**Background**

Drivers of 1/10 scale drift and touring cars want fast, strong steering with the servo's weight low in the chassis. We need a low-profile coreless servo: a small geared drive that turns a steering horn to the angle the receiver commands. We make small geared drives and will build 10,000 of these a year. Our gear cutters go no finer than module 0.3, and we assemble by hand.

**Goals**

- Stall torque of 1.18 N m and a speed of 1,000 degrees a second at 7.4 V.
- Hold 0.2 N m without a time limit.
- Steer at least 50 degrees to each side on command, with end stops that survive a stall.
- Let the driver reach and change the reduction gears with one hand tool and no soldering.
- Factory cost of 25 euros or less.

**Constraints**

- Chassis: an opening of 41.5 x 20.5 mm, and screws on the standard 49 x 10 mm pattern.
- Overall height, with the output shaft, of 35 mm or less.
- Mass of 50 g or less, with lead and plug.
- Steering horn: standard 25-tooth spline, 5.8 mm across, with an M3 screw. The link pulls 20 mm from the axis.
- Supply: 6.0 to 7.4 V from the receiver, through a three-contact plug at 2.54 mm pitch with positive in the middle. The plug bears 3 A continuously and 5 A at peak.
- Command: pulses of 800 to 2,200 microseconds.
- Duty: constant small corrections through a race, with short stalls against kerbs and other cars.
- Environment: carpet fluff, track dust and tyre crumbs. Rain and immersion are excluded.

# The design

**What a stall does to a 20 mm wide box**

At 1.18 N m a link 20 mm out pulls 1.18 / 0.020 = 59 N. That load comes in short bursts; the lasting load is 0.2 N m. Gears and stops are therefore sized for the stall, and motor heating for the hold. The opening leaves room for a body of 20 x 41 mm, with 0.25 mm a side.

**Choosing the reduction**

A coreless motor 15.5 mm across and 16 mm long fits this width. It runs at 25,000 rpm on 7.4 V and gives 13 mN m at 4.6 A. I allow 68 % efficiency for four gear meshes.

- Torque needs at least 1.18 / (0.013 x 0.68) = 133:1.
- Speed is 167 rpm at the output, so it allows at most 25,000 / 167 = 150:1.

Three equal steps would need 5.2:1 each. Against a 9-tooth pinion of module 0.4, the last wheel would have 47 teeth and measure 19.6 mm over its tips, but the case is only 18.3 mm wide inside. Four steps of 23/8, 40/14, 42/11 and 40/9 give 139:1, and no wheel exceeds 16.8 mm. The price is the loss in one more mesh.

**Getting under 35 mm**

Laying the motor down would save 0.5 mm and need a crown gear, so it stands upright.

A flat deck with every wheel above the motor would be simplest to mould. The output wheel's underside would then lie at 21.2 mm instead of 16.3, and with the same parts above it the shaft's tip would rise from 31.1 to 36.0 mm, which is too high. So the output wheel runs beside the motor, over a low deck. Only the first and second gears and the third gear's thin wheel pass over the motor's cap.

The gear axes zigzag. In a straight line, with the first gear still folded back over the motor, the motor's bore would break through the lower spigot's bevelled tip at the case's end. Swinging two lines of centres by 14 and 34 degrees from the long axis leaves 0.4 mm of wall there.

**Teeth, from the output backwards**

The output mesh carries 1.18 / 0.008 = 148 N. The third gear's wheel carries 148 x 1.8 / 6.3 = 42 N.

The three larger wheels are aluminium 7075-T6, hobbed and hard anodised. With a tooth form factor of 0.39, the output wheel's roots see 148 / (4.5 x 0.4 x 0.39) = 211 MPa. The third wheel's negative profile shift thins its roots. With a factor of about 0.31 they see 42 / (1.5 x 0.3 x 0.31) = 301 MPa, against a yield near 500. Steel wheels would bear more on the flank. They would add about 5 g for their 1 cm³ and need hardening as thin discs, so cost and mass both favour aluminium.

The second and third pinions have thin rims over a 1.53 mm bore; I estimate 550 MPa at their roots. Unalloyed titanium of grade 2 would yield at about half that. They are hobbed in 16MnCr5 and case-hardened. The second and third wheels are keyed onto their pinions' own teeth, pressed and staked.

The bought motor comes with a module 0.25 pinion. The first gear must match it and our hobs cannot, so that gear is metal injection moulded in stainless 420. The horn spline is finer still, and the output shaft is moulded the same way in 304.

**Pins and bearings**

Three hardened 1.5 mm dowels carry the reduction gears. The long one, through the third gear, is the most loaded. It stands 4.2 mm deep in the deck, and a brass bush in the cover holds it near its top.

Two 6 x 10 x 2.5 mm ball bearings carry the output, 10.1 mm apart between centres. The upper one cannot lie level with the third wheel, because their radii of 5 and 6.5 mm together exceed the 9.94 mm between axes. It sits 0.4 mm above that wheel. The horn's pull loads it with 59 x 14.65 / 10.1 = 86 N, before the gear's share.

**Stops and position sensing**

A 2 mm steel pin in the output wheel meets two lugs in the top cover at 90 degrees each way, before the potentiometer's 220 degrees run out. A stall presses it with 1.18 / 0.0059 = 200 N on 1.7 x 1.5 mm of lug, or 78 MPa.

A magnet and contactless sensor would not wear, but the cost aim favours a 5 kilohm potentiometer. Its flatted shaft is pushed into a slot in the output shaft that is 0.03 mm tight, so there is no play between them.

**Case in three mouldings**

The case holds about 8 cm³ of material. In aluminium that is 22 g, and the servo would weigh about 52 g. In PA6-GF30 it is 11 g. At 10,000 a year moulds pay, while machining three housings for each servo would work against the 25 euros.

The mouldings need draft. Bearing and pin seats are cored small and then milled, in one set-up for each moulding, so that the gear centres do not depend on shrinkage. The spigots have 0.15 mm of play a side, and the bearing and pins locate the top cover.

Four 1.6 x 18 mm screws run from below through the whole stack and bite 4 mm into the top cover. A 0.5 mm cord in each seam is squeezed by 0.11 mm. An O-ring closes the shaft under a cone in the cover.

**Current and heat**

At 1.35 ohm the motor alone could draw 7.4 / 1.35 = 5.5 A, over the plug's 5 A. The board measures the current and chops it at 4.6 A. After half a second of stall it allows 0.8 A, which heats the winding with 0.8² x 1.35 = 0.9 W. The motor gives 2.83 mN m per ampere, so the output holds 0.8 x 2.83 x 139 x 0.68 = 214 mN m.

The board lies beside the motor and under the potentiometer. The three-core lead leaves through a rubber grommet trapped in the lower seam. The potentiometer's wires are 20 mm long, so they can be soldered with the board outside the case.

**Assembly and gear changes**

1. The lower bearing, motor, motor screws and pins go into the middle case, then the upper seal.
2. The output gear follows, then the third, first and second gears. The second wheel overlaps the first gear, so it goes in last.
3. The upper bearing, O-ring and greased gears are closed in by the top cover.
4. The potentiometer is pushed in from below, centres itself in the slot and is screwed tight.
5. The lower seal, the board with its lead, the bottom cover and the case screws finish the job.

For a gear change, the servo comes out of the car and its horn comes off, because the top cover lifts over the shaft. Screws of other kinds there would need their own tools, so the servo is packed with M3 button-head screws for horn and mounting, which take a 2 mm hexagon, and with one double-ended key of 1.5 and 2 mm. The key's 1.5 mm end then backs out the four case screws. The same screws hold the bottom cover, so the driver must keep it in place by hand.

**Check against the brief**

- **Torque:** 13 mN m x 139 x 0.68 = 1.23 N m, only 4 % over 1.18. It rests on the assumed efficiency; to be tested.
- **Speed:** 25,000 / 139 gives about 1,075 degrees a second before friction; to be tested.
- **Hold:** 0.21 N m calculated; warming to be tested.
- **Travel:** 62.5 degrees each way over the full pulse range, inside stops at 90; to be tested with the controller's firmware.
- **Stops:** 78 MPa on nylon in a steady stall, against about 110 for moist PA6-GF30. The blow of a running motor comes on top and must be worked out before release; to be tested with repeated stalls.
- **Gear access:** missed for the whole job until the chassis is known to take M3. Nothing is soldered, and the packed key turns the case screws and the packed screws of horn and mounting. A chassis with another thread would keep its own mounting screws, and they may need a second tool. This has to be checked with the buyer. The model shows the servo without the packed screws and key.
- **Chassis:** the body is 20.0 x 41.0 mm and the pattern is 49 x 10 mm. The soft lead boot stands 2 mm out at one end, so the servo must be tilted in with the lead first; to be tested.
- **Height:** met, 31.1 mm.
- **Mass:** met, 41 g by estimate.
- **Horn:** met, with the 25-tooth spline at 5.8 mm and an M3 thread.
- **Supply and command:** the plug and voltage suit. The 4.6 A limit and the pulse range rest on the firmware; to be tested.
- **Duty:** the potentiometer's track and the motor's brushes wear under constant corrections; life to be tested. Each half-second stall also puts 4.6² x 1.35 x 0.5 = 14 J into the winding. How often that may recur is not shown; it has to be calculated and set as a limit in the firmware.
- **Dust:** seals at both seams and the shaft; to be tested.
- **Cost:** not costed. Bought parts, mouldings, gear cutting and assembly time have to be added up against the 25 euros. The moulded case, aluminium wheels and potentiometer serve it.

The aluminium wheels are the weakest pieces. I estimate up to 1,130 MPa on their flanks at stall, just below the level at which they would go on denting. Aluminium gives low mass and easy cutting, and the gears can be changed, but so thin a margin on an estimate leaves this open. The stress must be worked out over the whole path of contact; if it passes that level, the wheels concerned need wider faces or hardened steel.

design.py (build123d, millimetres) builds the pieces and their assembly, and ends with product, the parts list, where each made piece names the folder of its shop programs. Its other words: bodies: what moves as one, the first standing still; joins: how the copies of a body hold; joints: a tree, each at 0 in the pose drawn; after: joints that move first; holds_by: the pair that keeps a setting, or hand, or load; lifted: off the floor for this move; stops: copies that meet at the end of a range; couples: gears, screws, belts and cables; cables: drawn only; order: each copy with the way it comes from, and how far; show: about six seconds of the product at work; set: formed after fitting; comes_out: pulls right out; yearly: how many are made in a year; spec: the ratings, loads, sizes and flows of such a product; drives: what moves each axis. Part 1 of 2:

FILE: design.py
import math

from build123d import *


# Case: three mouldings, stacked on two spigots
case_w, case_l, case_h, case_r = 20, 41, 26.4, 1.8
mould_draft, inside_r = 0.5, 0.4
low_seam, high_seam, seam_break = 4.4, 14, 0.15
cover_wall, spigot_play, spigot_r, spigot_lead, lead_in = 0.85, 0.15, 1.2, 0.25, 0.3
spigot_in = cover_wall + spigot_play
running_play, screw_play, edge_break = 0.02, 0.2, 0.1
seal_cord, seal_w, seal_h = 0.5, 0.6, 0.39  # dust seal and its rebate in each cover
screw_x, screw_y, screw_d, screw_l, screw_pitch = 7.5, 18, 1.6, 18, 0.64
screw_clear, screw_pilot, screw_head_d, screw_head_h, screw_socket = 1.8, 1.3, 3.3, 1.4, 1.5

# Bottom cover
floor_t, floor_blend, recess, recess_h, recess_r = 1, 0.3, 4.3, 1.5, 1.9
board_z, board_t = 3, 0.8
notch_w = 6  # for the grommet

# Middle case
deck_under, deck_z, deck_step, pad_z, pad_l = 13.6, 14.8, 0.2, 15.5, 6.1
rim_t, key_l, key_t, key_z, output_room_r = 0.5, 3.8, 0.8, 15.7, 8.85
room_w, room_y1, post_r, motor_bore = 16.2, 18.6, 2, 15.9
cap_r, cap_z, cap_flat, scallop_r, relief_z = 8.85, 21.3, 7.2, 1.75, 20.9
window_w = 9.2  # its edges are blunt
thrust_d, thrust_z = 2.6, 21.2  # pads under the first two gears
ledge_ys, ledge_t, ledge_out, ledge_taper = (-2, 14.8), 1, 1, 0.2
ledge_root = spigot_in + spigot_lead  # ledges and stops end inside the lower spigot, clear of the cover and its seal
crush_ys, crush_r, crush_bite, board_play = (3, 11), 0.45, 0.04, 0.1  # ribs that grip the board's edges

# Top cover
shoulder_z, shelf_z, ramp_l, ramp_blend, shoulder_blend, roof_blend = 24.5, 22, 2.7, 0.6, 0.25, 0.3
roof_z, roof_in, roof_r, roof_draft, roof_t = 25.8, 0.95, 1.3, 3, 1.1
label_y, label_w, label_l, label_border, label_depth = -9.7, 15.8, 17, 1, 0.1
boss_d, boss_top_d, boss_z, flute_d, flute_pcd, flutes = 14.6, 13.4, 26.8, 2.8, 15.5, 5
crown_d, crown_top_d, crown_z, pip_d, pip_z, small_blend = 11, 10.6, 27.3, 4.2, 27, 0.15
tab_z, tab_t, tab_w, tab_span, tab_r, tab_root = 17, 2.3, 19.2, 54.6, 1.8, 0.8
mount_x, mount_y, mount_d, mount_slot = 10, 49, 4.4, 2.5  # standard servo pattern, 49 x 10
rib_w, rib_end, rib_high, rib_low = 1.6, 25.2, 1.7, 0.5
cover_post_r, cover_boss_d, pilot_depth, gear_gap, wheel_gap = 1.6, 4.2, 5, 0.2, 0.3
tip_play, short_end_play, stop_play = 0.15, 0.15, 0.05  # over the pins' tips, over the first two gears, round the stop pin

# Gear train, 139:1 in four stages. Each gear is (module, teeth, profile shift).
motor_pinion, motor_pinion_d, motor_pinion_bore = (0.25, 8, 0.35), 2.64, 0.99
first_wheel, first_pinion = (0.25, 23, 0), (0.3, 14, 0.2)
second_wheel, second_pinion = (0.3, 40, -0.2), (0.3, 11, 0.3)
third_wheel, third_pinion = (0.3, 42, -0.3), (0.4, 9, 0.35)
output_wheel = (0.4, 40, 0)
backlash, cut_backlash, anodised = 0.015, 0.01, 0.025  # off each moulded and each cut tooth; what hard anodising adds to a wheel's tooth
second_swing, first_swing = 14, 34  # lines of centres, from the long axis
pin_d, gear_bore, first_bore, short_pin_l, long_pin_l, long_pin_top = 1.5, 1.53, 1.56, 6, 14, 25.9
first_wheel_t, second_wheel_t, third_wheel_t = 1.5, 1.2, 1.5
first_face, second_face, third_face, motor_face = 1.9, 2, 5.1, 1.7
second_core, third_core, core_key, tight, key_grip = 3.2, 3.7, 0.2, 0.04, 0.01
stake_flare, stake_rim, gear_mouth = 0.15, 0.05, 2.1  # a cone punch spreads each core into its wheel's countersink
stake_bore, soft_share = 1.65, 0.5  # the core's soft end closes as it is pressed and staked, so it is drilled clear of the pin
bush_d, bush_l, bush_flange_d, bush_boss_d, end_play = 2.2, 2.2, 3, 4.8, 0.1
bush_seat_d, bush_depth, bush_core_d = 2.175, 1.95, 1.8
pin_boss_d, pin_boss_z, pin_seat_d = 3.6, 10.7, 1.485

# Output
output_y, output_z, output_t = 10.5, 16.3, 4.5
spline, spline_angle, spline_d, spline_z, tip_z = (0.22, 25, 0.5), 30, 5.8, 26.9, 31.1  # 25T servo horn spline
horn_thread, horn_drill, horn_depth, horn_drill_depth, horn_sink = 3, 2.5, 6, 7.8, 3.8  # M3 horn screw
collar_d, flange_d, hub_flats, hub_d, hub_grip = 6.5, 8, 6.6, 7.3, 0.07  # the wheel sits on a hexagon
core_hole_d, core_hole_z = 1.8, 20.5
bearing_bore, bearing_d, bearing_w, bearing_ring, ball_d, balls = 6, 10, 2.5, 0.5, 1.2, 9  # MR106
cage_w, cage_t = 0.4, 0.12
low_bearing_z, high_bearing_z, journal_d = 13.1, 23.2, 5.99  # the shaft slides into both bearings
low_seat_d, high_seat_d, seat_boss_d = 9.98, 10.01, 12.4  # a light press in the deck, a push fit in the cover
cover_seat_z, shaft_play = 23.35, 0.15
ring_cord, shaft_hole = 0.8, 6.3
gland_d, gland_h, gland_angle = 7.75, 0.75, 35  # a cone that presses the ring against shaft and inner ring
stop_r, stop_d, stop_l, stop_z, stop_seat_d, stop_lug_t = 5.9, 2, 6, 16.8, 1.98, 3.6
travel, commanded = 90, 62.5  # to each stop, and for pulses of 800 and 2200 microseconds
slot_depth, slot_grip, slot_round_play, chip_room = 2.8, 0.03, 0.03, 0.5  # the slot grips the potentiometer's flats

# Motor
motor_d, motor_l, motor_z, motor_boss_d, motor_boss_h, motor_shaft = 15.5, 16, 19.6, 4.5, 1, 1  # under the cap
motor_pcd, motor_swing, motor_screw_d, motor_screw_l, motor_head_d, motor_head_h = 12, -32, 1.6, 4, 2.8, 0.5
motor_tag_x, motor_tag_y, motor_tag_h, tag_w, tag_t = 3.5, 3, 1.7, 1.2, 0.3
motor_face_t, motor_cap_t, motor_thread_l, air_gap = 3.2, 1, 2.9, 0.2
winding_d, winding_t, winding_z, commutator_d = 13.8, 0.7, -13, 2  # cup winding, from the motor's face

# Potentiometer, board and lead
pot_z, pot_w, pot_h, pot_pilot_d, pot_float, pot_shaft, pot_flats = 12.1, 10, 4.5, 7.3, 0.15, 3, 2
pot_ear, pot_ear_t, pot_screw_d, pot_screw_l, pot_screw_pilot = (4, -6.7), 1, 1.6, 5, 1.3
pot_tag_x, pot_tag_pitch, pot_pilot_h, pot_wall, wiper_t = -5.6, 2.2, 0.8, 1, 1.3
pot_ear_w, pot_ear_l, pot_head_h, pot_screw_depth = 3.6, 4.6, 0.9, 5.7
board_w, board_y0, board_y1, board_r, board_notch = 15.9, -2.4, 18.4, 0.5, 2.15
lead_pad_y, lead_pad_pitch, motor_pad_y, pot_pad_x, pot_pad_y, wire_hole = 15, 2, -1, 6.3, 11, 0.8
pot_wire_d, pot_wire_z, pot_bow, motor_wire_d, motor_wire_z, motor_loop_x = 0.6, 6.1, 6, 0.9, 2.3, 0.55  # service loops
core_d, core_z, grommet_out, grommet_wing, boot_w = 1.1, 2.35, 2, 1.1, 5.3  # 26 AWG lead
grommet_squeeze, lead_grip = 0.4, 0.15  # middle case and bottom cover squeeze the grommet, and it grips the lead
plug_w, plug_l, plug_t, plug_pitch, plug_at = 7.9, 14, 2.6, 2.54, (-14.5, 10)  # JR receiver plug
contact_w, latch_w, latch_l, plug_bevel = 0.9, 1.4, 3, 0.5


def centres(a, b):
    return a[0] * ((a[1] + b[1]) / 2 + a[2] + b[2])


def tip_d(gear):
    return gear[0] * (gear[1] + 2 + 2 * gear[2])


def polar(r, angle, about=(0, 0)):
    return about[0] + r * math.cos(math.radians(angle)), about[1] + r * math.sin(math.radians(angle))


def meshed(gear, at, turn, mate, mate_at):
    """The turn at which the mate's gaps meet the gear's teeth."""
    line = math.degrees(math.atan2(mate_at[1] - at[1], mate_at[0] - at[0]))
    return line + 180 + (180 + (line - turn) * gear[1]) / mate[1]


output_at = (0, output_y)
third_at = polar(centres(third_pinion, output_wheel), -90, output_at)
second_at = polar(centres(second_pinion, third_wheel), -90 + second_swing, third_at)
first_at = polar(centres(first_pinion, second_wheel), -90 - first_swing, second_at)
motor_at = (0, first_at[1] + math.sqrt(centres(motor_pinion, first_wheel) ** 2 - first_at[0] ** 2))
third_turn = meshed(output_wheel, output_at, 0, third_pinion, third_at)
second_turn = meshed(third_wheel, third_at, third_turn, second_pinion, second_at)
first_turn = meshed(second_wheel, second_at, second_turn, first_pinion, first_at)
motor_turn = meshed(first_wheel, first_at, first_turn, motor_pinion, motor_at)
third_wheel_z = thrust_z + end_play
third_z = third_wheel_z - third_face
third_top = third_wheel_z + third_wheel_t
second_top = thrust_z + second_face + second_wheel_t
first_top = thrust_z + first_wheel_t + first_face
long_pin_z = long_pin_top - long_pin_l
pin_boss_top = third_z - end_play
bush_z = third_top + end_play
motor_pilot_d = motor_boss_d + running_play
high_bearing_top = high_bearing_z + bearing_w
low_bearing_top = low_bearing_z + bearing_w
gland_z = high_bearing_top + shaft_play
tip_seats = [(first_at, first_top + short_end_play), (second_at, second_top + short_end_play)]
tip_seat_top = motor_z + short_pin_l + tip_play
wheel_thinning = cut_backlash + anodised
corners = [(sx * screw_x, sy * screw_y) for sy in (-1, 1) for sx in (-1, 1)]
motor_screws = [polar(motor_pcd / 2, motor_swing + a, motor_at) for a in (0, 180)]
pot_screw_at = (pot_ear[0], output_y + pot_ear[1])
pot_back = pot_z - pot_h
lead_pads = [(k * lead_pad_pitch, lead_pad_y) for k in (-1, 0, 1)]  # ground, supply, pulse
motor_pads = [(side * motor_tag_x, motor_pad_y) for side in (-1, 1)]
pot_pads = [(pot_pad_x, pot_pad_y + k * pot_tag_pitch) for k in (-1, 0, 1)]  # ground, wiper, 3.3 V
waist_z = (board_z + pad_z) / 2
on_floor = (Align.CENTER, Align.CENTER, Align.MIN)
hanging = (Align.CENTER, Align.CENTER, Align.MAX)


def level(z):
    return Plane.XY.offset(z)


def outline(inset=0, r=None):
    """The case in plan, drawn in by inset."""
    with BuildSketch(mode=Mode.PRIVATE) as plan:
        RectangleRounded(case_w - 2 * inset, case_l - 2 * inset, r or case_r - inset * (case_r - spigot_r) / spigot_in)
    return plan.sketch


def drafted(plan, amount, angle=mould_draft):
    """A level sketch extruded up or down; its walls lean in by the angle."""
    way, solids = Vector(0, 0, math.copysign(1, amount)), []
    for face in plan.faces():
        prism = Solid.extrude(face, (0, 0, amount))
        walls = [wall for wall in prism.faces() if abs(wall.normal_at().Z) < 0.5]
        solids.append(prism.draft(walls, Plane(face.center(), z_dir=way), angle))
    return Part(solids)


def hollow(plan, amount):
    """A drafted pocket with a rounded floor."""
    with BuildPart(mode=Mode.PRIVATE) as pocket:
        add(drafted(plan, amount))
        fillet(pocket.edges().group_by(Axis.Z)[-1 if amount > 0 else 0], inside_r)
    return pocket.part


def spigot(z, amount):
    """A spigot of the middle case, with draft and a lead-in."""
    with BuildPart(mode=Mode.PRIVATE) as plug:
        add(drafted(level(z) * outline(spigot_in), amount))
        chamfer(plug.edges().group_by(Axis.Z)[-1 if amount > 0 else 0], spigot_lead)
    return plug.part


def seat(d, depth, lead):
    """A bore from z = 0 upward, with a lead-in."""
    with BuildPart(mode=Mode.PRIVATE) as bore:
        Cylinder(d / 2, depth, align=on_floor)
        Cone(d / 2 + lead, d / 2, lead, align=on_floor)
    return bore.part


def downward(at, z):
    return Location((*at, z), (180, 0, 0))


def teeth(gear, thinner=backlash, pressure_angle=20, outside=None):
    """Involute teeth, the first on +X."""
    module, count, shift = gear
    angle, pitch = math.radians(pressure_angle), module * count / 2
    base, root, tip = pitch * math.cos(angle), pitch - module * (1.25 - shift), (outside or tip_d(gear)) / 2
    thick = module * (math.pi / 2 + 2 * shift * math.tan(angle)) - thinner

    def flank(r, side):
        roll = math.acos(min(base / r, 1))
        return polar(r, side * math.degrees(thick / (2 * pitch) + math.tan(angle) - angle - math.tan(roll) + roll))

    foot = max(base, root)
    edges = [Edge.make_three_point_arc(flank(tip, -1), (tip, 0), flank(tip, 1))]
    for side in (-1, 1):
        edges.append(Edge.make_three_point_arc(flank(foot, side), flank(foot + 0.4 * (tip - foot), side), flank(tip, side)))
        if foot > root:
            edges.append(Edge.make_line(flank(root, side), flank(foot, side)))
    edges.append(Edge.make_three_point_arc(flank(root, 1), polar(root, 180 / count), Vector(flank(root, -1)).rotate(Axis.Z, 360 / count)))
    return Face(Wire([edge.rotate(Axis.Z, 360 * k / count) for k in range(count) for edge in edges]))


def keyed_hole(pinion, core):
    """A wheel's hole: it grips the crests of the pinion's core, and its keys are tight in the gaps."""
    with BuildSketch(mode=Mode.PRIVATE) as hole:
        add(teeth(pinion, cut_backlash + key_grip, outside=core - tight))
        Circle(core / 2 - core_key)
    return hole.sketch


def seal_rebate():
    return outline(spigot_in - seal_w)


def make_bottom_cover():
    recess_at = [(sx * case_w / 2, sy * case_l / 2) for sx in (-1, 1) for sy in (-1, 1)]
    with BuildPart() as cover:
        add(drafted(level(low_seam) * outline(), -low_seam))
        fillet(cover.edges().group_by(Axis.Z)[0], floor_blend)
        add(hollow(level(low_seam) * outline(cover_wall), floor_t - low_seam), mode=Mode.SUBTRACT)
        with BuildSketch(level(floor_t)):  # corner blocks and board rests
            with Locations(*recess_at):
                RectangleRounded(2 * (recess + floor_t), 2 * (recess + floor_t), recess_r + floor_t)
            with Locations(*[(side * room_w / 2, ledge_ys[0]) for side in (-1, 1)]):
                Rectangle(2 * ledge_out + floor_t, ledge_t)
            add(outline(cover_wall / 2), mode=Mode.INTERSECT)
        extrude(amount=board_z - floor_t)
        with BuildSketch(mode=Mode.PRIVATE) as plan:
            with Locations(*recess_at):
                RectangleRounded(2 * recess, 2 * recess, recess_r)
        add(drafted(plan.sketch, recess_h), mode=Mode.SUBTRACT)
        with Locations(*corners):
            Cylinder(screw_clear / 2, board_z, align=on_floor, mode=Mode.SUBTRACT)
        extrude(level(low_seam) * seal_rebate(), -seal_h, mode=Mode.SUBTRACT)
        with BuildSketch(level(low_seam), mode=Mode.PRIVATE) as plan:
            with Locations((0, case_l / 2)):
                Rectangle(notch_w, 4 * spigot_in)
        add(drafted(plan.sketch, floor_t - low_seam), mode=Mode.SUBTRACT)
    return cover.part


def make_middle_case():
    with BuildPart() as case:
        add(drafted(level(low_seam) * outline(), high_seam - low_seam))
        chamfer(case.edges().group_by(Axis.Z)[0] + case.edges().group_by(Axis.Z)[-1], seam_break)
        add(spigot(low_seam, board_z - low_seam))
        add(spigot(high_seam, pad_z - high_seam))
        with BuildSketch(level(deck_z)):  # the deck lies below the corner pads
            Rectangle(case_w, case_l)
            with Locations((0, -case_l / 2)):
                Rectangle(case_w, 2 * (spigot_in + pad_l), mode=Mode.SUBTRACT)
            with GridLocations(case_w, 0, 2, 1), Locations((0, case_l / 2)):
                Rectangle(2 * (spigot_in + pad_l), 2 * (spigot_in + pad_l), mode=Mode.SUBTRACT)
            with Locations(output_at):
                Circle(output_room_r)
        extrude(amount=pad_z - deck_z, mode=Mode.SUBTRACT)
        with BuildSketch(level(deck_z)):  # and a step lower round the motor
            with Locations((0, third_at[1])):
                Rectangle(case_w - 2 * (spigot_in + rim_t), third_at[1] - motor_at[1], align=(Align.CENTER, Align.MAX))
        extrude(amount=-deck_step, mode=Mode.SUBTRACT)
        with BuildSketch(Plane.XZ.offset(-third_at[1])):  # keys that lead the top cover on
            edge = case_w / 2 - spigot_in - running_play
            Polygon((edge - key_t, deck_under), (edge, deck_under), (edge, key_z - spigot_lead), (edge - spigot_lead, key_z), (edge - key_t, key_z), align=None)
            mirror(about=Plane.YZ)
        extrude(amount=key_l / 2, both=True)
        with BuildSketch(level(deck_z - deck_step), mode=Mode.PRIVATE) as plan:  # motor cap
            with Locations(motor_at):
                Circle(cap_r)
            with Locations((0, motor_at[1] - cap_flat)):
                Rectangle(case_w, cap_r, align=(Align.CENTER, Align.MAX), mode=Mode.SUBTRACT)
            with Locations(*corners[:2]):
                Circle(scallop_r, mode=Mode.SUBTRACT)
        add(drafted(plan.sketch, cap_z - deck_z + deck_step))
        chamfer(case.faces().sort_by(Axis.Z)[-1].edges(), seam_break)
        with BuildSketch(level(cap_z)):  # the cap is sunk under the gears
            for at, gear in ((first_at, first_wheel), (second_at, second_pinion), (third_at, third_wheel)):
                with Locations(at):
                    Circle(tip_d(gear) / 2 + wheel_gap)
        extrude(amount=relief_z - cap_z, mode=Mode.SUBTRACT)
        with Locations((*first_at, relief_z), (*second_at, relief_z)):
            Cylinder(thrust_d / 2, thrust_z - relief_z, align=on_floor)

        with BuildSketch(level(board_z), mode=Mode.PRIVATE) as plan:  # room for board and potentiometer
            with Locations(motor_at):
                Rectangle(room_w, room_y1 - motor_at[1], align=(Align.CENTER, Align.MIN))
            with Locations(*[(x + math.copysign(post_r, x), y + post_r) for x, y in corners[2:]]):
                RectangleRounded(4 * post_r, 4 * post_r, post_r, mode=Mode.SUBTRACT)
        add(hollow(plan.sketch, deck_under - board_z), mode=Mode.SUBTRACT)
        with BuildSketch(level(board_z), mode=Mode.PRIVATE) as plan:  # the motor's bore breaks through the cap's flat as a window
            with Locations(motor_at):
                Circle(motor_bore / 2)
                Rectangle(window_w, cap_flat + gear_gap, align=(Align.CENTER, Align.MAX))
        add(drafted(plan.sketch, motor_z - board_z), mode=Mode.SUBTRACT)
        with BuildSketch(level(deck_under), mode=Mode.PRIVATE) as plan:  # ledges for the board
            with Locations(*[(side * room_w / 2, y) for side in (-1, 1) for y in ledge_ys]):
                Rectangle(2 * ledge_out + ledge_taper, ledge_t + ledge_taper)
            add(outline(ledge_root), mode=Mode.INTERSECT)
        add(drafted(plan.sketch, board_z + board_t - deck_under))
        with BuildSketch(level(deck_under), mode=Mode.PRIVATE) as plan:  # stops that keep the board off the motor
            with GridLocations(room_w, 0, 2, 1), Locations((0, board_y0 - board_play + ledge_taper / 2)):
                Rectangle(2 * ledge_out + 2 * ledge_taper, ledge_t, align=(Align.CENTER, Align.MAX))
            add(outline(ledge_root), mode=Mode.INTERSECT)
        add(drafted(plan.sketch, board_z - deck_under))
        with Locations(*[(side * (board_w / 2 - crush_bite + crush_r), y, board_z + lead_in) for side in (-1, 1) for y in crush_ys]):  # crush ribs
            Cone(crush_r, crush_r + ledge_taper / 2, deck_under - board_z - lead_in, align=on_floor)
            Cone(crush_r - spigot_lead, crush_r, lead_in, align=hanging)
        with BuildSketch(level(deck_under), mode=Mode.PRIVATE) as plan:  # the potentiometer's screw boss
            with Locations(pot_screw_at):
                Circle(pot_screw_d)
        add(drafted(plan.sketch, pot_back + pot_ear_t - deck_under))
        with Locations((*pot_screw_at, pot_back)):
            Cylinder(pot_screw_pilot / 2, pot_screw_depth, align=on_floor, mode=Mode.SUBTRACT)

        with Locations((*output_at, pot_z)):  # seat of the lower bearing
            Cylinder(seat_boss_d / 2, low_bearing_top - pot_z, align=on_floor)
            Cylinder(pot_pilot_d / 2 + pot_float, bearing_w, align=on_floor, mode=Mode.SUBTRACT)
        with Locations(downward(output_at, low_bearing_top)):
            add(seat(low_seat_d, bearing_w, lead_in), mode=Mode.SUBTRACT)
        with Locations((*third_at, pin_boss_z)):  # the long pin stands in a blind seat
            Cylinder(pin_boss_d / 2, pin_boss_top - pin_boss_z, align=on_floor)
        with Locations(downward(third_at, pin_boss_top)):
            add(seat(pin_seat_d, pin_boss_top - long_pin_z, edge_break), mode=Mode.SUBTRACT)
        with Locations(downward(first_at, thrust_z), downward(second_at, thrust_z)):  # the short pins stand on the motor's face
            add(seat(pin_seat_d, thrust_z - motor_z, edge_break), mode=Mode.SUBTRACT)
        with Locations((*motor_at, motor_z)):
            add(seat(motor_pilot_d, cap_z - motor_z, lead_in), mode=Mode.SUBTRACT)
        with Locations(*[(*at, motor_z) for at in motor_screws]):
            Cylinder((motor_screw_d + screw_play) / 2, cap_z - motor_z, align=on_floor, mode=Mode.SUBTRACT)
        with Locations(*[(x, y, waist_z) for x, y in corners]):  # a core pin from each side
            wider = (pad_z - waist_z) * math.tan(math.radians(mould_draft))
            Cone(screw_clear / 2, screw_clear / 2 + wider, pad_z - waist_z, align=on_floor, mode=Mode.SUBTRACT)
            Cone(screw_clear / 2 + wider, screw_clear / 2, waist_z - board_z, align=hanging, mode=Mode.SUBTRACT)
    return case.part


def roof_plan(inset, r):
    """The raised roof: square at the motor end, round about the output."""
    half, end = case_w / 2 - inset, inset - case_l / 2
    with BuildSketch(mode=Mode.PRIVATE) as plan:
        with BuildLine():
            Polyline((-half, output_y), (-half, end), (half, end), (half, output_y))
            ThreePointArc((half, output_y), (0, output_y + half), (-half, output_y))
        make_face()
        fillet(plan.vertices().group_by(Axis.Y)[0], r)
    return plan.sketch


def make_top_cover():
    tab_top, ceiling = tab_z + tab_t, roof_z - roof_t
    with BuildPart(mode=Mode.PRIVATE) as rib:
        with BuildSketch(level(tab_top), mode=Mode.PRIVATE) as plan:
            SlotOverall(2 * rib_end, rib_w, rotation=90)
        add(drafted(plan.sketch, rib_high))
        with BuildSketch(Plane.YZ):
            Polygon((-rib_end, tab_top), (rib_end, tab_top), (rib_end, tab_top + rib_low), (case_l / 2 - cover_wall, tab_top + rib_high),
                    (cover_wall - case_l / 2, tab_top + rib_high), (-rib_end, tab_top + rib_low), align=None)
        extrude(amount=rib_w, both=True, mode=Mode.INTERSECT)
        fillet([e for e in rib.edges() if e.bounding_box().min.Z > tab_top + small_blend and e.length > rib_w], small_blend)
    with BuildPart(mode=Mode.PRIVATE) as tabs:  # a cove follows the wall round their roots
        with Locations((0, 0, tab_z)):
            Box(2 * case_w, 2 * case_l, tab_t, align=on_floor)
        extrude(level(tab_top) * outline(edge_break / 2), 2 * tab_root)
        fillet(tabs.faces().filter_by(Axis.Z).sort_by(Axis.Z)[1].inner_wires()[0].edges(), tab_root)
        with BuildSketch(level(tab_z), mode=Mode.PRIVATE) as plan:
            RectangleRounded(tab_w, tab_span, tab_r)
        add(drafted(plan.sketch, tab_t + tab_root), mode=Mode.INTERSECT)
        with BuildSketch(level(tab_z)):
            with GridLocations(mount_x, mount_y, 2, 2):
                Circle(mount_d / 2)
            with GridLocations(mount_x, tab_span, 2, 2):
                Rectangle(mount_slot, tab_span - mount_y)
        extrude(amount=tab_t + tab_root, mode=Mode.SUBTRACT)
        fillet([e for e in tabs.edges().filter_by_position(Axis.Z, tab_top - 0.01, tab_top + 0.01) if abs(e.center().Y) > case_l / 2 + tab_root], small_blend)
    with BuildPart(mode=Mode.PRIVATE) as boss:  # fluted cone and crown round the output
        with BuildSketch(Plane.XZ):
            Polygon((0, roof_z), (boss_d / 2, roof_z), (boss_top_d / 2, boss_z), (crown_d / 2, boss_z), (crown_top_d / 2, crown_z), (0, crown_z), align=None)
        revolve(axis=Axis.Z)
        fillet(boss.edges().group_by(Axis.Z)[-1].filter_by(GeomType.CIRCLE) + boss.edges().filter_by(GeomType.CIRCLE).sort_by(SortBy.RADIUS)[-2:-1], small_blend)
        with Locations((0, 0, roof_z)), PolarLocations(flute_pcd / 2, flutes, 90):
            Cone(flute_d / 2, flute_d / 2 + edge_break / 2, boss_z - roof_z, align=on_floor, mode=Mode.SUBTRACT)
    with BuildPart(mode=Mode.PRIVATE) as pip:  # boss over the third gear's pin
        with Locations((*third_at, roof_z)):
            Cone(pip_d / 2 + edge_break / 2, pip_d / 2, pip_z - roof_z, align=on_floor)
        fillet(pip.edges().sort_by(Axis.Z)[-1], small_blend)
    with BuildPart(mode=Mode.PRIVATE) as label_pad:
        with BuildSketch(level(roof_z)):
            with Locations((0, label_y)):
                RectangleRounded(label_w, label_l, roof_r)
        extrude(amount=case_h - roof_z, taper=3 * roof_draft)
        fillet(label_pad.edges().group_by(Axis.Z)[-1], small_blend)
    with BuildPart(mode=Mode.PRIVATE) as roof:
        add(drafted(level(shelf_z) * roof_plan(roof_in, roof_r), roof_z - shelf_z, roof_draft))
        fillet(roof.edges().group_by(Axis.Z)[-1], roof_blend)
    with BuildPart() as cover:
        add(drafted(level(tab_z) * outline(), shoulder_z - tab_z))
        with BuildSketch(Plane.YZ):  # the shoulder drops to a shelf round the output
            Polygon((0, shoulder_z), (ramp_l, shelf_z), (case_l, shelf_z), (case_l, shoulder_z), align=None)
        extrude(amount=case_w, both=True, mode=Mode.SUBTRACT)
        fillet(cover.edges().filter_by(Axis.X).filter_by_position(Axis.Y, -1, ramp_l + 1), ramp_blend)
        fillet([e for e in cover.edges() if e.bounding_box().min.Z > shelf_z - 0.01 and (abs(e.center().X) > case_w / 2 - case_r or abs(e.center().Y) > case_l / 2 - case_r)], shoulder_blend)
        add(roof.part)
        fillet([e for e in cover.edges(Select.NEW) if e.center().Z < shoulder_z + 0.01], roof_blend)
        add(drafted(level(tab_z) * outline(), high_seam - tab_z))
        add(tabs.part)
        add(rib.part)
        add(label_pad.part)
        with BuildSketch(level(case_h)):
            with Locations((0, label_y)):
                RectangleRounded(label_w - 2 * label_border, label_l - 2 * label_border, roof_r + label_border)
        extrude(amount=-label_depth, mode=Mode.SUBTRACT)
        with Locations(output_at):
            add(boss.part)
        add(pip.part)

        # The gear room
        extrude(level(high_seam) * seal_rebate(), seal_h, mode=Mode.SUBTRACT)
        extrude(level(high_seam) * outline(cover_wall), pad_z - high_seam, mode=Mode.SUBTRACT)
        with BuildSketch(level(pad_z), mode=Mode.PRIVATE) as plan:
            add(outline(cover_wall))
            with Locations(*[(x + math.copysign(cover_post_r, x), y + math.copysign(cover_post_r, y)) for x, y in corners]):
                RectangleRounded(4 * cover_post_r, 4 * cover_post_r, cover_post_r, mode=Mode.SUBTRACT)
        tall_room = hollow(plan.sketch, shoulder_z - roof_t - pad_z)
        with BuildPart(mode=Mode.SUBTRACT):
            add(tall_room)
            with Locations((0, -roof_t / 2, shelf_z - floor_t)):
                Box(case_w, case_l, case_h, align=(Align.CENTER, Align.MIN, Align.MIN), mode=Mode.SUBTRACT)
        with Locations((*output_at, output_z + output_t + wheel_gap)):
            Cylinder(tip_d(output_wheel) / 2 + gear_gap, floor_t, align=hanging, mode=Mode.SUBTRACT)
        with BuildPart(mode=Mode.SUBTRACT):
            add(hollow(level(output_z + output_t) * roof_plan(roof_in + roof_t, roof_r), ceiling - output_z - output_t))
            with Locations(*[(x, y, pad_z) for x, y in corners[:2]]):
                Cone(cover_post_r, cover_post_r + edge_break, case_h - pad_z, align=on_floor, mode=Mode.SUBTRACT)
        with Locations((*second_at, second_top + short_end_play + wheel_gap)):
            Cylinder(tip_d(second_wheel) / 2 + gear_gap, second_wheel_t + short_end_play + 2 * wheel_gap, align=hanging, mode=Mode.SUBTRACT)
        with BuildSketch(level(ceiling)):
            with Locations((0, label_y)):
                RectangleRounded(label_w - 2 * roof_t, label_l - 2 * roof_t, roof_r)
        extrude(amount=case_h - label_depth - roof_t - ceiling, mode=Mode.SUBTRACT)
        for at, low in tip_seats:  # these seats carry the short pins' tips and keep the gears down
            with Locations((*at, low)):
                Cylinder(cover_boss_d / 2, roof_z - low, align=on_floor)
                add(seat(gear_bore, tip_seat_top - low, edge_break), mode=Mode.SUBTRACT)
        with BuildSketch(level(cover_seat_z)):  # seats of bearing and bush; the second wheel passes close by
            with Locations(output_at):
                Circle(seat_boss_d / 2)
            with Locations(third_at):
                Circle(bush_boss_d / 2)
                Rectangle(floor_t, bush_boss_d, align=(Align.CENTER, Align.MIN))
            with Locations(second_at):
                Circle(tip_d(second_wheel) / 2 + gear_gap, mode=Mode.SUBTRACT)
        extrude(amount=ceiling - cover_seat_z)
        with BuildSketch(level(ceiling)):  # lugs that end the stop pin's travel, hollowed to its round
            with Locations((0, output_y - lead_in)):
                Rectangle(case_w - 2 * (roof_in + roof_t / 2), stop_lug_t, align=(Align.CENTER, Align.MAX))
            with Locations(*[(side * stop_r, output_y + stop_play) for side in (-1, 1)]):
                Circle(stop_d / 2 + stop_play, mode=Mode.SUBTRACT)
            with Locations(output_at):
                Circle(bearing_d / 2 + gear_gap, mode=Mode.SUBTRACT)
        extrude(amount=output_z + output_t + wheel_gap - ceiling)
        with Locations((*output_at, cover_seat_z)):
            add(seat(high_seat_d, gland_z - cover_seat_z, gear_gap), mode=Mode.SUBTRACT)
        with Locations((*output_at, gland_z)):  # the gland is wider at its mouth than the ring, and so its own lead-in
            Cone(gland_d / 2, gland_d / 2 - gland_h * math.tan(math.radians(gland_angle)), gland_h, align=on_floor, mode=Mode.SUBTRACT)
            Cylinder(shaft_hole / 2, crown_z - gland_z, align=on_floor, mode=Mode.SUBTRACT)
        with Locations((*third_at, cover_seat_z)):
            add(seat(bush_seat_d, bush_depth, edge_break), mode=Mode.SUBTRACT)
            Cylinder(bush_core_d / 2, long_pin_top + tip_play - cover_seat_z, align=on_floor, mode=Mode.SUBTRACT)
        with Locations(*[(x, y, pad_z) for x, y in corners]):
            Cylinder(screw_pilot / 2, pilot_depth, align=on_floor, mode=Mode.SUBTRACT)
    return cover.part


def make_grommet():
    wall_y = case_l / 2 - spigot_in
    with BuildPart() as grommet:
        with Locations((0, wall_y, low_seam)):
            Box(notch_w, spigot_in, low_seam - floor_t + grommet_squeeze, align=(Align.CENTER, Align.MIN, Align.MAX))
        with Locations(*[(side * notch_w / 2, wall_y, floor_t) for side in (-1, 1)]):
            Box(2 * grommet_wing, floor_t, board_z - floor_t, align=(Align.CENTER, Align.MAX, Align.MIN))
        with BuildSketch(Plane.XZ.offset(-case_l / 2)):
            with Locations((0, core_z)):
                SlotOverall(boot_w, 2 * (core_z - floor_t) - running_play)
        extrude(amount=-grommet_out, taper=roof_draft)
        with BuildSketch(Plane.XZ.offset(-wall_y)):
            with Locations((0, core_z)):
                SlotOverall(3 * core_d, core_d - lead_grip)
        extrude(amount=-spigot_in - grommet_out, mode=Mode.SUBTRACT)
        extrude(level(low_seam) * seal_rebate(), -seal_h, mode=Mode.SUBTRACT)
    return grommet.part


def make_case_seal():
    with BuildPart() as seal:
        path = outline(spigot_in - seal_w / 2).wire()
        with BuildSketch(Plane(path @ 0, x_dir=(0, 0, 1), z_dir=path % 0)):
            Circle(seal_cord / 2)
        sweep(path=path)
    return seal.part


def make_motor_pinion():
    with BuildPart() as pinion:
        extrude(teeth(motor_pinion, outside=motor_pinion_d), motor_face)
        Hole(motor_pinion_bore / 2)
    return pinion.part


def make_first_gear():
    with BuildPart() as gear:
        extrude(teeth(first_wheel), first_wheel_t)
        extrude(level(first_wheel_t) * teeth(first_pinion), first_face)
        with Locations((0, 0, first_wheel_t + first_face)):
            CounterSinkHole(first_bore / 2, gear_mouth / 2, counter_sink_angle=90)
    return gear.part


def cored_pinion(gear, face, core, core_l, core_end=None):
    """The teeth run on, turned down, as the core that goes into the wheel. Its end is staked, unless core_end gives another profile."""
    top, head, hard_top = face + core_l, core / 2 + stake_flare, face + (1 - soft_share) * core_l
    staked = [(core / 2, top - stake_rim - stake_flare), (head, top - stake_rim), (head, top), (gear_mouth / 2, top), (stake_bore / 2, top - (gear_mouth - stake_bore) / 2)]
    relief = [(stake_bore / 2, hard_top), (gear_bore / 2, hard_top - 0.3 * (stake_bore - gear_bore))]
    with BuildPart() as pinion:
        extrude(teeth(gear, cut_backlash), top + lead_in)
        with BuildSketch(Plane.XZ):
            Polygon((gear_bore / 2, edge_break), (gear_bore / 2 + edge_break, 0), (tip_d(gear), 0), (tip_d(gear), face), (core / 2, face), *(core_end or staked), *relief, align=None)
        revolve(axis=Axis.Z, mode=Mode.INTERSECT)
    return pinion.part


def keyed_wheel(gear, thickness, pinion, core):
    sink = core_key + stake_flare + stake_rim
    with BuildPart() as wheel:
        extrude(teeth(gear, wheel_thinning), thickness)
        extrude(keyed_hole(pinion, core), thickness, mode=Mode.SUBTRACT)
        with Locations((0, 0, thickness)):
            Cone(core / 2 - core_key, core / 2 - core_key + sink, sink, align=hanging, mode=Mode.SUBTRACT)
    return wheel.part


def make_second_pinion():
    return cored_pinion(second_pinion, second_face, second_core, second_wheel_t)


def make_second_wheel():
    return keyed_wheel(second_wheel, second_wheel_t, second_pinion, second_core)


def make_third_pinion():
    return cored_pinion(third_pinion, third_face, third_core, third_wheel_t)


def make_third_wheel():
    return keyed_wheel(third_wheel, third_wheel_t, third_pinion, third_core)


def hub(d):
    with BuildSketch(mode=Mode.PRIVATE) as plan:
        RegularPolygon(hub_flats / 2, 6, major_radius=False)
        Circle(d / 2, mode=Mode.INTERSECT)
    return plan.sketch


def make_output_wheel():
    with BuildPart() as wheel:
        extrude(teeth(output_wheel, wheel_thinning), output_t)
        extrude(hub(hub_d - hub_grip), output_t, mode=Mode.SUBTRACT)
        Cone(hub_d / 2, hub_flats / 2, (hub_d - hub_flats) / 2, align=on_floor, mode=Mode.SUBTRACT)
        with Locations((0, stop_r)):
            Hole(stop_seat_d / 2)
    return wheel.part


def flatted(d, flats):
    with BuildSketch(mode=Mode.PRIVATE) as plan:
        Circle(d / 2)
        Rectangle(2 * d, flats, mode=Mode.INTERSECT)
    return plan.sketch


def pot_slot(wider=0):
    """Tight on the potentiometer's flats; its round ends centre the potentiometer's shaft."""
    return flatted(pot_shaft + slot_round_play + wider, pot_flats - slot_grip + wider)


def make_output_shaft():
    journal, collar, flange, nose = journal_d / 2, collar_d / 2, flange_d / 2, spline_d / 2
    with BuildPart() as shaft:
        with BuildSketch(Plane.XZ):
            Polygon((0, low_bearing_z), (journal - gear_gap, low_bearing_z), (journal, low_bearing_z + gear_gap), (journal, low_bearing_top), (collar, low_bearing_top),
                    (flange, low_bearing_top + gear_gap), (flange, output_z), (collar, output_z), (collar, high_bearing_z), (journal, high_bearing_z),
                    (journal, spline_z - gear_gap), (nose, spline_z), (nose, tip_z - lead_in), (nose - lead_in, tip_z), (0, tip_z), align=None)
        revolve(axis=Axis.Z)
        extrude(level(output_z) * hub(hub_d), output_t)
        with BuildSketch(level(spline_z)):
            Circle(flange)
            add(teeth(spline, 0, spline_angle, spline_d + running_play), mode=Mode.SUBTRACT)
        extrude(amount=tip_z - spline_z, mode=Mode.SUBTRACT)
        with Locations((0, 0, tip_z)):
            CounterSinkHole(horn_thread / 2, horn_sink / 2, horn_depth, 90)
            Hole(horn_drill / 2, horn_drill_depth)
        extrude(level(low_bearing_z) * pot_slot(), slot_depth, mode=Mode.SUBTRACT)
        extrude(level(low_bearing_z) * pot_slot(-edge_break), slot_depth + chip_room, mode=Mode.SUBTRACT)
        loft([level(low_bearing_z) * pot_slot(2 * gear_gap), level(low_bearing_z + lead_in) * pot_slot()], ruled=True, mode=Mode.SUBTRACT)
        with Locations((0, 0, core_hole_z)):
            Cylinder(core_hole_d / 2, core_hole_z - low_bearing_z, align=hanging, mode=Mode.SUBTRACT)
    return shaft.part


def make_pin_bush():
    with BuildPart() as bush:
        Cylinder(bush_d / 2, bush_l, align=on_floor)
        chamfer(bush.edges().sort_by(Axis.Z)[-1], edge_break)
        Cylinder(bush_flange_d / 2, cover_seat_z - bush_z, align=on_floor)  # thrust face of the third gear
        add(seat(gear_bore, bush_l, edge_break), mode=Mode.SUBTRACT)
    return bush.part


def dowel(d, length):
    with BuildPart() as pin:
        Cylinder(d / 2, length, align=on_floor)
        chamfer(pin.edges().filter_by(GeomType.CIRCLE), d / 10)
    return pin.part


def make_short_pin():
    return dowel(pin_d, short_pin_l)


def make_long_pin():
    return dowel(pin_d, long_pin_l)


def make_stop_pin():
    return dowel(stop_d, stop_l)


def make_bearing_outer():  # balls and cage are one with this ring
    race = (bearing_d + bearing_bore) / 4
    with BuildPart() as ring:
        Cylinder(bearing_d / 2, bearing_w, align=on_floor)
        chamfer(ring.edges().filter_by(GeomType.CIRCLE), edge_break)
        Hole(bearing_d / 2 - bearing_ring)
        with BuildSketch(level(bearing_w / 2)):  # ribbon cage
            Circle(race + cage_w / 2)
            Circle(race - cage_w / 2, mode=Mode.SUBTRACT)
        extrude(amount=cage_t, both=True)
        with Locations((0, 0, bearing_w / 2)):
            with PolarLocations(race, balls):
                Cylinder(ball_d / 2 + cage_t, cage_w + edge_break, rotation=(0, 90, 0))
                Sphere(ball_d / 2, rotation=(0, 90, 0))
    return ring.part


def make_bearing_inner():
    with BuildPart() as ring:
        Cylinder(bearing_bore / 2 + bearing_ring, bearing_w, align=on_floor)
        Hole(bearing_bore / 2)
        with Locations((0, 0, bearing_w / 2)):
            Torus((bearing_d + bearing_bore) / 4, ball_d / 2 + running_play, mode=Mode.SUBTRACT)
    return ring.part


def make_shaft_seal():
    with BuildPart() as ring:
        Torus((bearing_bore + ring_cord) / 2, ring_cord / 2)
    return ring.part


def make_motor_can():
    bore, outer, inner = motor_shaft / 2 + running_play, winding_d / 2 + air_gap, winding_d / 2 - winding_t - air_gap
    brush_z, magnet_z = motor_cap_t - motor_l, winding_z + motor_cap_t + air_gap
    with BuildPart() as can:
        Cylinder(motor_d / 2, motor_l, align=hanging)
        fillet(can.edges().filter_by(GeomType.CIRCLE), lead_in)
        Cylinder(motor_boss_d / 2, motor_boss_h, align=on_floor)
        with BuildSketch(Plane.XZ):  # air gap round the fixed magnet, and the brush room
            Polygon((0, motor_boss_h), (0, brush_z), (outer, brush_z), (outer, -motor_face_t), (inner, -motor_face_t), (inner, magnet_z),
                    (bore, magnet_z), (bore, motor_boss_h), align=None)
        revolve(axis=Axis.Z, mode=Mode.SUBTRACT)
        with PolarLocations(motor_pcd / 2, 2, motor_swing):
            Cylinder(motor_screw_d / 2, motor_thread_l, align=hanging, mode=Mode.SUBTRACT)
        with Locations(*[(side * motor_tag_x, motor_tag_y, -motor_l) for side in (-1, 1)]):
            Box(tag_w, tag_t, motor_tag_h, align=hanging)
    return can.part


def make_motor_rotor():  # shaft, cup winding and commutator
    tail = motor_cap_t + end_play - motor_l
    with BuildPart() as rotor:
        with Locations((0, 0, winding_z)):
            Cylinder(winding_d / 2, -winding_z - motor_face_t - 2 * air_gap, align=on_floor)
        with Locations((0, 0, winding_z + motor_cap_t)):
            Cylinder(winding_d / 2 - winding_t, motor_l, align=on_floor, mode=Mode.SUBTRACT)
        with Locations((0, 0, tail)):
            Cylinder(commutator_d / 2, winding_z - tail, align=on_floor)
            Cylinder(motor_shaft / 2, third_top - motor_z - tail, align=on_floor)
    return rotor.part


def make_pot_body():
    with BuildPart() as body:
        with BuildSketch():
            RectangleRounded(pot_w, pot_w, pot_wall)
        extrude(amount=-pot_h)
        Cylinder(pot_pilot_d / 2, pot_pilot_h, align=on_floor)
        with BuildSketch(level(-pot_h)):
            with Locations((pot_ear[0] - lead_in, pot_ear[1] + pot_screw_d / 2)):
                RectangleRounded(pot_ear_w, pot_ear_l, pot_ear_w / 3)
            with Locations(pot_ear):
                Circle((pot_screw_d + screw_play) / 2, mode=Mode.SUBTRACT)
        extrude(amount=pot_ear_t)
        with Locations((0, 0, pot_wall - pot_h)):
            Cylinder(pot_shaft / 2 + running_play, pot_h, align=on_floor, mode=Mode.SUBTRACT)
            Cylinder(pot_w / 2 - pot_wall + air_gap, wiper_t + end_play, align=on_floor, mode=Mode.SUBTRACT)
        with Locations(*[(pot_tag_x + air_gap, k * pot_tag_pitch, tag_t - pot_h) for k in (-1, 0, 1)]):
            Box(tag_w, tag_w, tag_t)
    return body.part


def make_pot_shaft():
    wiper_z, flats_z = pot_wall + end_play / 2 - pot_h, low_bearing_z - pot_z - end_play
    with BuildPart() as shaft:
        with Locations((0, 0, wiper_z)):
            Cylinder(pot_w / 2 - pot_wall, wiper_t, align=on_floor)
            Cylinder(pot_shaft / 2, flats_z - wiper_z, align=on_floor)
        extrude(level(flats_z) * flatted(pot_shaft, pot_flats), slot_depth - 2 * end_play)
        chamfer(shaft.edges().group_by(Axis.Z)[-1], lead_in)
    return shaft.part


def screw(d, length, head_d, head_h, socket=None):
    with BuildPart() as part:
        Cylinder(head_d / 2, head_h, align=on_floor)
        fillet(part.edges().sort_by(Axis.Z)[-1], 0.2)
        Cylinder(d / 2, length, align=hanging)
        chamfer(part.edges().sort_by(Axis.Z)[0], d / 8)
        with BuildSketch(level(head_h)):
            if socket:
                RegularPolygon(socket / 2, 6, major_radius=False)
            else:
                Rectangle(1.1 * d, 0.3 * d)
                Rectangle(0.3 * d, 1.1 * d)
        extrude(amount=-min(1, head_h - 0.05), taper=0 if socket else 12, mode=Mode.SUBTRACT)
    return part.part


def make_case_screw():
    return screw(screw_d, screw_l, screw_head_d, screw_head_h, screw_socket)


def make_motor_screw():
    return screw(motor_screw_d, motor_screw_l, motor_head_d, motor_head_h)


def make_pot_screw():
    return screw(pot_screw_d, pot_screw_l, motor_head_d, pot_head_h)


def board_plan():
    with BuildSketch(mode=Mode.PRIVATE) as plan:
        with Locations((0, board_y0)):
            RectangleRounded(board_w, board_y1 - board_y0, board_r, align=(Align.CENTER, Align.MIN))
        with Locations(*[(x + math.copysign(board_notch, x), y + board_notch) for x, y in corners[2:]]):
            RectangleRounded(4 * board_notch, 4 * board_notch, post_r, mode=Mode.SUBTRACT)
    return plan.sketch


def make_control_board():
    with BuildPart() as board:
        extrude(board_plan(), board_t)
        with Locations(*lead_pads, *motor_pads, *pot_pads):
            Hole(wire_hole / 2)
    return board.part


def make_plug():
    with BuildPart() as plug:
        Box(plug_w, plug_l, plug_t, align=(Align.CENTER, Align.MIN, Align.MIN))
        chamfer(plug.edges().filter_by(Axis.Y).group_by(Axis.Z)[-1], plug_bevel)  # the bevels key it in the receiver
        with GridLocations(plug_pitch, 0, 3, 1):
            with Locations((0, plug_l, plug_t / 2)):
                Box(contact_w, plug_l, contact_w, mode=Mode.SUBTRACT)
            with Locations((0, 0.6 * plug_l, plug_t)):
                Box(latch_w, latch_l, plug_bevel, mode=Mode.SUBTRACT)
    return plug.part

if __name__ == "__main__":
    outer, inner, short_pin, seal = make_bearing_outer(), make_bearing_inner(), make_short_pin(), make_case_seal()
    case_screw, motor_screw = make_case_screw(), make_motor_screw()
    assembly = Compound(children=[
        Location((0, 0, 0)) * make_middle_case(),  # Middle case-1
        Location((0, 0, 0)) * make_bottom_cover(),  # Bottom cover-1
        Location((0, 0, 0)) * make_top_cover(),  # Top cover-1
        *[Location((0, 0, z)) * seal for z in (low_seam - seal_h / 2, high_seam + seal_h / 2)],  # Case seal
        *[Location((x, y, recess_h), (180, 0, 0)) * case_screw for x, y in corners],  # Case screw
        Location((*motor_at, motor_z)) * make_motor_can(),  # Motor can-1
        Location((*motor_at, motor_z)) * make_motor_rotor(),  # Motor rotor-1
        *[Location((x, y, cap_z), (0, 0, 45)) * motor_screw for x, y in motor_screws],  # Motor screw
        Location((*motor_at, third_top - motor_face), (0, 0, motor_turn)) * make_motor_pinion(),  # Motor pinion-1
        *[Location((*at, motor_z)) * short_pin for at in (first_at, second_at)],  # Short pin
        Location((*third_at, long_pin_z)) * make_long_pin(),  # Long pin-1
        Location((*third_at, bush_z)) * make_pin_bush(),  # Pin bush-1
        Location((*first_at, thrust_z), (0, 0, first_turn)) * make_first_gear(),  # First gear-1
        Location((*second_at, thrust_z + second_face), (0, 0, second_turn)) * make_second_wheel(),  # Second wheel-1
        Location((*second_at, thrust_z), (0, 0, second_turn)) * make_second_pinion(),  # Second pinion-1
        Location((*third_at, third_wheel_z), (0, 0, third_turn)) * make_third_wheel(),  # Third wheel-1
        Location((*third_at, third_z), (0, 0, third_turn)) * make_third_pinion(),  # Third pinion-1
        Location((*output_at, 0)) * make_output_shaft(),  # Output shaft-1
        Location((*output_at, output_z)) * make_output_wheel(),  # Output wheel-1
        Location((0, output_y + stop_r, stop_z)) * make_stop_pin(),  # Stop pin-1
        *[Location((*output_at, z)) * outer for z in (low_bearing_z, high_bearing_z)],  # Bearing outer ring
        *[Location((*output_at, z)) * inner for z in (low_bearing_z, high_bearing_z)],  # Bearing inner ring
        Location((*output_at, high_bearing_top + ring_cord / 2)) * make_shaft_seal(),  # Shaft seal-1
        Location((*output_at, pot_z)) * make_pot_body(),  # Potentiometer body-1
        Location((*output_at, pot_z)) * make_pot_shaft(),  # Potentiometer shaft-1
        Location((*pot_screw_at, pot_back), (180, 0, 0)) * make_pot_screw(),  # Potentiometer screw-1
        Location((0, 0, board_z)) * make_control_board(),  # Control board-1
        Location((0, 0, 0)) * make_grommet(),  # Grommet-1
        Location((*plug_at, 0)) * make_plug(),  # Plug-1
    ])


def made(folder, material, finish):
    return {"folder": folder, "material": material, "finish": finish}


def hard_pin(d, length):
    return {"bought": f"hardened and ground dowel pin ISO 8734, {d} m6 x {length}", "material": "bearing steel 100Cr6", "finish": "steel"}


def male(d, pitch, length):
    return [{"male": True, "d": d, "pitch": pitch, "from": [0, 0, 0], "to": [0, 0, -length]}]


def copies(name, count):
    return [f"{name}-{k + 1}" for k in range(count)]


def hinge(name, at, z, **more):
    return {"name": name, "type": "hinge", "on": "case", "moves": name, "at": [*at, z], "axis": up, **more}


def core(d, finish, *way):
    return {"d": d, "finish": finish, "through": [["case", list(at), list(heading)] for at, heading in way]}


def unscrewed(lift):
    """The case screws' turn when they are free of the top cover, and the cover is lifted so far."""
    return {f"screw {k + 1}": -360 * (recess_h + screw_l - pad_z + lead_in + lift) / screw_pitch for k in range(4)}


def lead_core(k):
    side, low, lane, out = k * (core_d + running_play), plug_t / 2, plug_at[0], case_l / 2 + grommet_out
    bend, fold, turn_y = 4.6, 3.6, -7
    high = low + 2 * fold
    return core(core_d, "black plastic", ((*lead_pads[k + 1], core_z), (-0.4 * k, 1, 0)), ((side, case_l / 2 - spigot_in, core_z), (0, 1, 0)), ((side, out, core_z), (0, 1, 0)),
                ((-bend, out + bend + side, 3), (-1, 0, 0.2)), ((lane + bend, out + bend + side, 4.2), (-1, 0, 0.2)), ((lane - side, out, 6), (0, -1, 0.25)),
                ((lane - side, plug_at[1], high), (0, -1, 0)), ((lane - side, turn_y, high), (0, -1, 0)), ((lane - side, turn_y - fold, low + fold), down),
                ((lane - side, turn_y, low), (0, 1, 0)), ((lane - side, 0, low), (0, 1, 0)), ((lane - k * plug_pitch, plug_at[1], low), (0, 1, 0)))


def pot_wire(k, colour):
    """From its tag in a bow under the potentiometer to its pad: 20 long, so that the board is soldered outside the case and swings out again."""
    tag_y, (pad_x, pad_y) = output_y + k * pot_tag_pitch, pot_pads[k + 1]
    return core(pot_wire_d, colour, ((pot_tag_x, tag_y, pot_back), (0.3, -0.5, -1)), ((pot_tag_x + 2, tag_y - pot_bow / 2, pot_wire_z), (1, -1.5, 0)), ((0, tag_y - pot_bow, pot_wire_z), (1, 0, 0)),
                ((pad_x - 2, pad_y - pot_bow / 2, pot_wire_z), (1, 1.5, 0)), ((pad_x, pad_y, board_z + board_t), down))


def motor_wire(side, colour):
    """From its tag in a bow under the motor to its pad; the iron reaches both ends from below."""
    x, tag_y = side * motor_tag_x, motor_at[1] + motor_tag_y + tag_t / 2
    return core(motor_wire_d, colour, ((x, tag_y, motor_wire_z), (-side, 0.2, 0)), ((side * motor_loop_x, (tag_y + motor_pad_y) / 2, motor_wire_z), (0, 1, 0)),
                ((x, motor_pad_y, board_z - motor_wire_d / 2), (side, 0.2, 0.1)))


up, down = [0, 0, 1], [0, 0, -1]
motor = "coreless DC motor 15.5 x 16, 7.4 V, 0.8 A continuous, 25000 rpm, 1.35 ohm, 13 mN m peak, with a steel pinion of 40 HRC fitted (module 0.25, 8 teeth)"
pot = "servo potentiometer 5 kohm, 220 degrees, 10 mm square"
bearing = "ball bearing MR106 open, 6 x 10 x 2.5"
# Stall, at 4.6 A for half a second at most: 13 mN m x 139 x 0.68 (four meshes and their pins) = 1.23 N m
volts, motor_ohms, stall_current, stall_torque, output_speed = 7.4, 1.35, 4.6, 1.18, 1000  # V, ohm, A, N m, degrees a second
cover_lift = 30

product = {
    "name": "Low-profile coreless servo",
    "yearly": 10000,
    "pieces": {
        "Middle case": made("middle_case", "PA6-GF30", "black plastic"),
        "Bottom cover": made("bottom_cover", "PA6-GF30", "black plastic"),
        "Top cover": made("top_cover", "PA6-GF30", "black plastic"),
        "Grommet": made("grommet", "rubber NBR", "black rubber"),
        "First gear": made("first_gear", "stainless steel 420", "stainless steel"),
        "Output shaft": made("output_shaft", "stainless steel 304", "stainless steel"),
        "Second pinion": {**made("second_pinion", "case-hardening steel 16MnCr5", "polished steel"), "set": True},
        "Third pinion": {**made("third_pinion", "case-hardening steel 16MnCr5", "polished steel"), "set": True},
        # The three wheels are hard anodised.
        "Second wheel": made("second_wheel", "aluminium 7075-T6", "aluminium"),
        "Third wheel": made("third_wheel", "aluminium 7075-T6", "aluminium"),
        "Output wheel": made("output_wheel", "aluminium 7075-T6", "aluminium"),
        "Pin bush": made("pin_bush", "brass C360", "brass"),
        "Control board": made("control_board", "FR4", "green"),
        "Case seal": {"bought": "O-ring 35 x 0.5 NBR", "material": "rubber NBR", "finish": "black rubber"},
        "Shaft seal": {"bought": f"ORING {bearing_bore}x{ring_cord}", "material": "rubber NBR", "finish": "black rubber"},
        "Case screw": {"bought": f"thread-forming socket screw for plastics {screw_d} x {screw_l}", "material": "steel", "finish": "blackened steel", "threads": male(screw_d, -screw_pitch, screw_l)},
        "Motor screw": {"bought": "cross-recessed micro screw M1.6 x 4 with locking patch", "material": "steel", "finish": "nickel", "threads": male(motor_screw_d, 0.35, motor_screw_l)},
        "Potentiometer screw": {"bought": "thread-forming micro screw for plastics 1.6 x 5", "material": "steel", "finish": "nickel", "threads": male(pot_screw_d, -screw_pitch, pot_screw_l)},
        "Motor can": {"bought": motor, "material": "steel", "finish": "nickel", "grams": 13,
                      "threads": [{"male": False, "d": motor_screw_d, "pitch": 0.35, "from": [*polar(motor_pcd / 2, motor_swing + a), 0], "to": [*polar(motor_pcd / 2, motor_swing + a), -motor_thread_l]} for a in (0, 180)]},
        "Motor rotor": {"bought": motor, "material": "steel", "finish": "copper", "grams": 2.5},
        "Motor pinion": {"bought": motor, "material": "alloy steel 42CrMo4", "finish": "steel"},
        "Short pin": hard_pin(pin_d, short_pin_l),
        "Long pin": hard_pin(pin_d, long_pin_l),
        "Stop pin": hard_pin(stop_d, stop_l),
        "Bearing outer ring": {"bought": bearing, "material": "bearing steel 100Cr6", "finish": "steel", "grams": 0.35},
        "Bearing inner ring": {"bought": bearing, "material": "bearing steel 100Cr6", "finish": "steel", "grams": 0.2},
        "Potentiometer body": {"bought": pot, "material": "PBT-GF30", "finish": "black plastic", "grams": 0.9},
        "Potentiometer shaft": {"bought": pot, "material": "acetal (POM)", "finish": "black plastic", "grams": 0.2},
        "Plug": {"bought": "JR receiver plug, 3 contacts at 2.54, 3 A continuous, 5 A peak", "material": "PA6", "finish": "black plastic", "grams": 0.6},
    },
    "bodies": {
        "case": ["Middle case-1"],  # with the upper bearing's outer ring, which sits in the top cover but stays on the shaft when that is lifted
        "output": ["Output shaft-1", "Output wheel-1", "Stop pin-1", *copies("Bearing inner ring", 2), "Potentiometer shaft-1"],
        "third gear": ["Third wheel-1", "Third pinion-1"],
        "second gear": ["Second wheel-1", "Second pinion-1"],
        "first gear": ["First gear-1"],
        "motor": ["Motor rotor-1", "Motor pinion-1"],
        "top cover": ["Top cover-1", "Pin bush-1"],
        **{name: [copy] for name, copy in zip(unscrewed(0), copies("Case screw", 4))},
    },
    "joins": [
        ["Motor pinion-1", "Motor rotor-1", "press"],
        # Keys carry the torque, and the staked end keeps the wheel on its shoulder.
        *[[f"{n} pinion-1", f"{n} wheel-1", how] for n in ("Second", "Third") for how in ("press", "stake")],
        ["Stop pin-1", "Output wheel-1", "press"],
        *[[c, "Output shaft-1", "press"] for c in ("Output wheel-1", "Potentiometer shaft-1")],
        # The presses in nylon are light: with the case closed, pins and bush are shut in at both ends.
        *[[c, "Middle case-1", "press"] for c in (*copies("Short pin", 2), "Long pin-1", "Bearing outer ring-1")],
        ["Pin bush-1", "Top cover-1", "press"],
    ],
    "joints": [
        hinge("output", output_at, output_z, range=[-travel, travel]),
        hinge("third gear", third_at, thrust_z),
        hinge("second gear", second_at, thrust_z),
        hinge("first gear", first_at, thrust_z),
        hinge("motor", motor_at, motor_z),
        # To grease or change the gears, the case screws are backed out and the top cover is lifted off.
        {"name": "top cover", "type": "slide", "on": "case", "moves": "top cover", "at": [*output_at, high_seam], "axis": up, "range": [0, cover_lift],
         "comes_out": True, "holds_by": "hand", "after": unscrewed(cover_lift)},
        *[{"name": name, "type": "screw", "on": "top cover", "moves": name, "at": [*at, recess_h], "axis": up, "pitch": screw_pitch, "range": [turn, 0], "comes_out": True, "lifted": True}
          for (name, turn), at in zip(unscrewed(cover_lift).items(), corners)],
    ],
    "stops": [{"joint": "output", "at": at, "between": ["Stop pin-1", "Top cover-1"]} for at in (-travel, travel)],
    "couples": [
        {"follows": "third gear", "drive": "output", "ratio": -output_wheel[1] / third_pinion[1], "between": ["Third pinion-1", "Output wheel-1"]},
        {"follows": "second gear", "drive": "third gear", "ratio": -third_wheel[1] / second_pinion[1], "between": ["Second pinion-1", "Third wheel-1"]},
        {"follows": "first gear", "drive": "second gear", "ratio": -second_wheel[1] / first_pinion[1], "between": ["First gear-1", "Second wheel-1"]},
        {"follows": "motor", "drive": "first gear", "ratio": -first_wheel[1] / motor_pinion[1], "between": ["Motor pinion-1", "First gear-1"]},
    ],
    "drives": [{"joint": "output", "by": ["Motor can-1", "Motor rotor-1"], "rated": 0.2, "peak": stall_torque, "speed": output_speed, "brake": False}],
    # Supply: 6.0 to 7.4 V from the receiver, 0.8 A at the rated torque and 4.6 A at most, by the plug and the 26 AWG lead to J1, with the command pulse on the third core.
    # 3.3 V, 10 mA: regulator U2, for the controller U1, the shunt's amplifier U4 and the potentiometer (J3, three wires).
    # Motor: H-bridge Q1 to Q4 with the gate driver U3, by J2 and two wires. It drives, brakes by shorting the motor, and chops at 4.6 A in a stall or a reversal.
    # U1 reads that current at the shunt R1 through U4, and after half a second of stall allows only 0.8 A. It reads the supply at R2 and R6, and stops driving under 5 V.
    # There is no holding brake and no stop button: pulling the plug cuts the drive.
    "cables": [
        *[lead_core(k) for k in (-1, 0, 1)],
        *[motor_wire(side, colour) for side, colour in zip((-1, 1), ("red plastic", "black plastic"))],
        *[pot_wire(k, colour) for k, colour in zip((-1, 0, 1), ("black plastic", "yellow plastic", "red plastic"))],
    ],
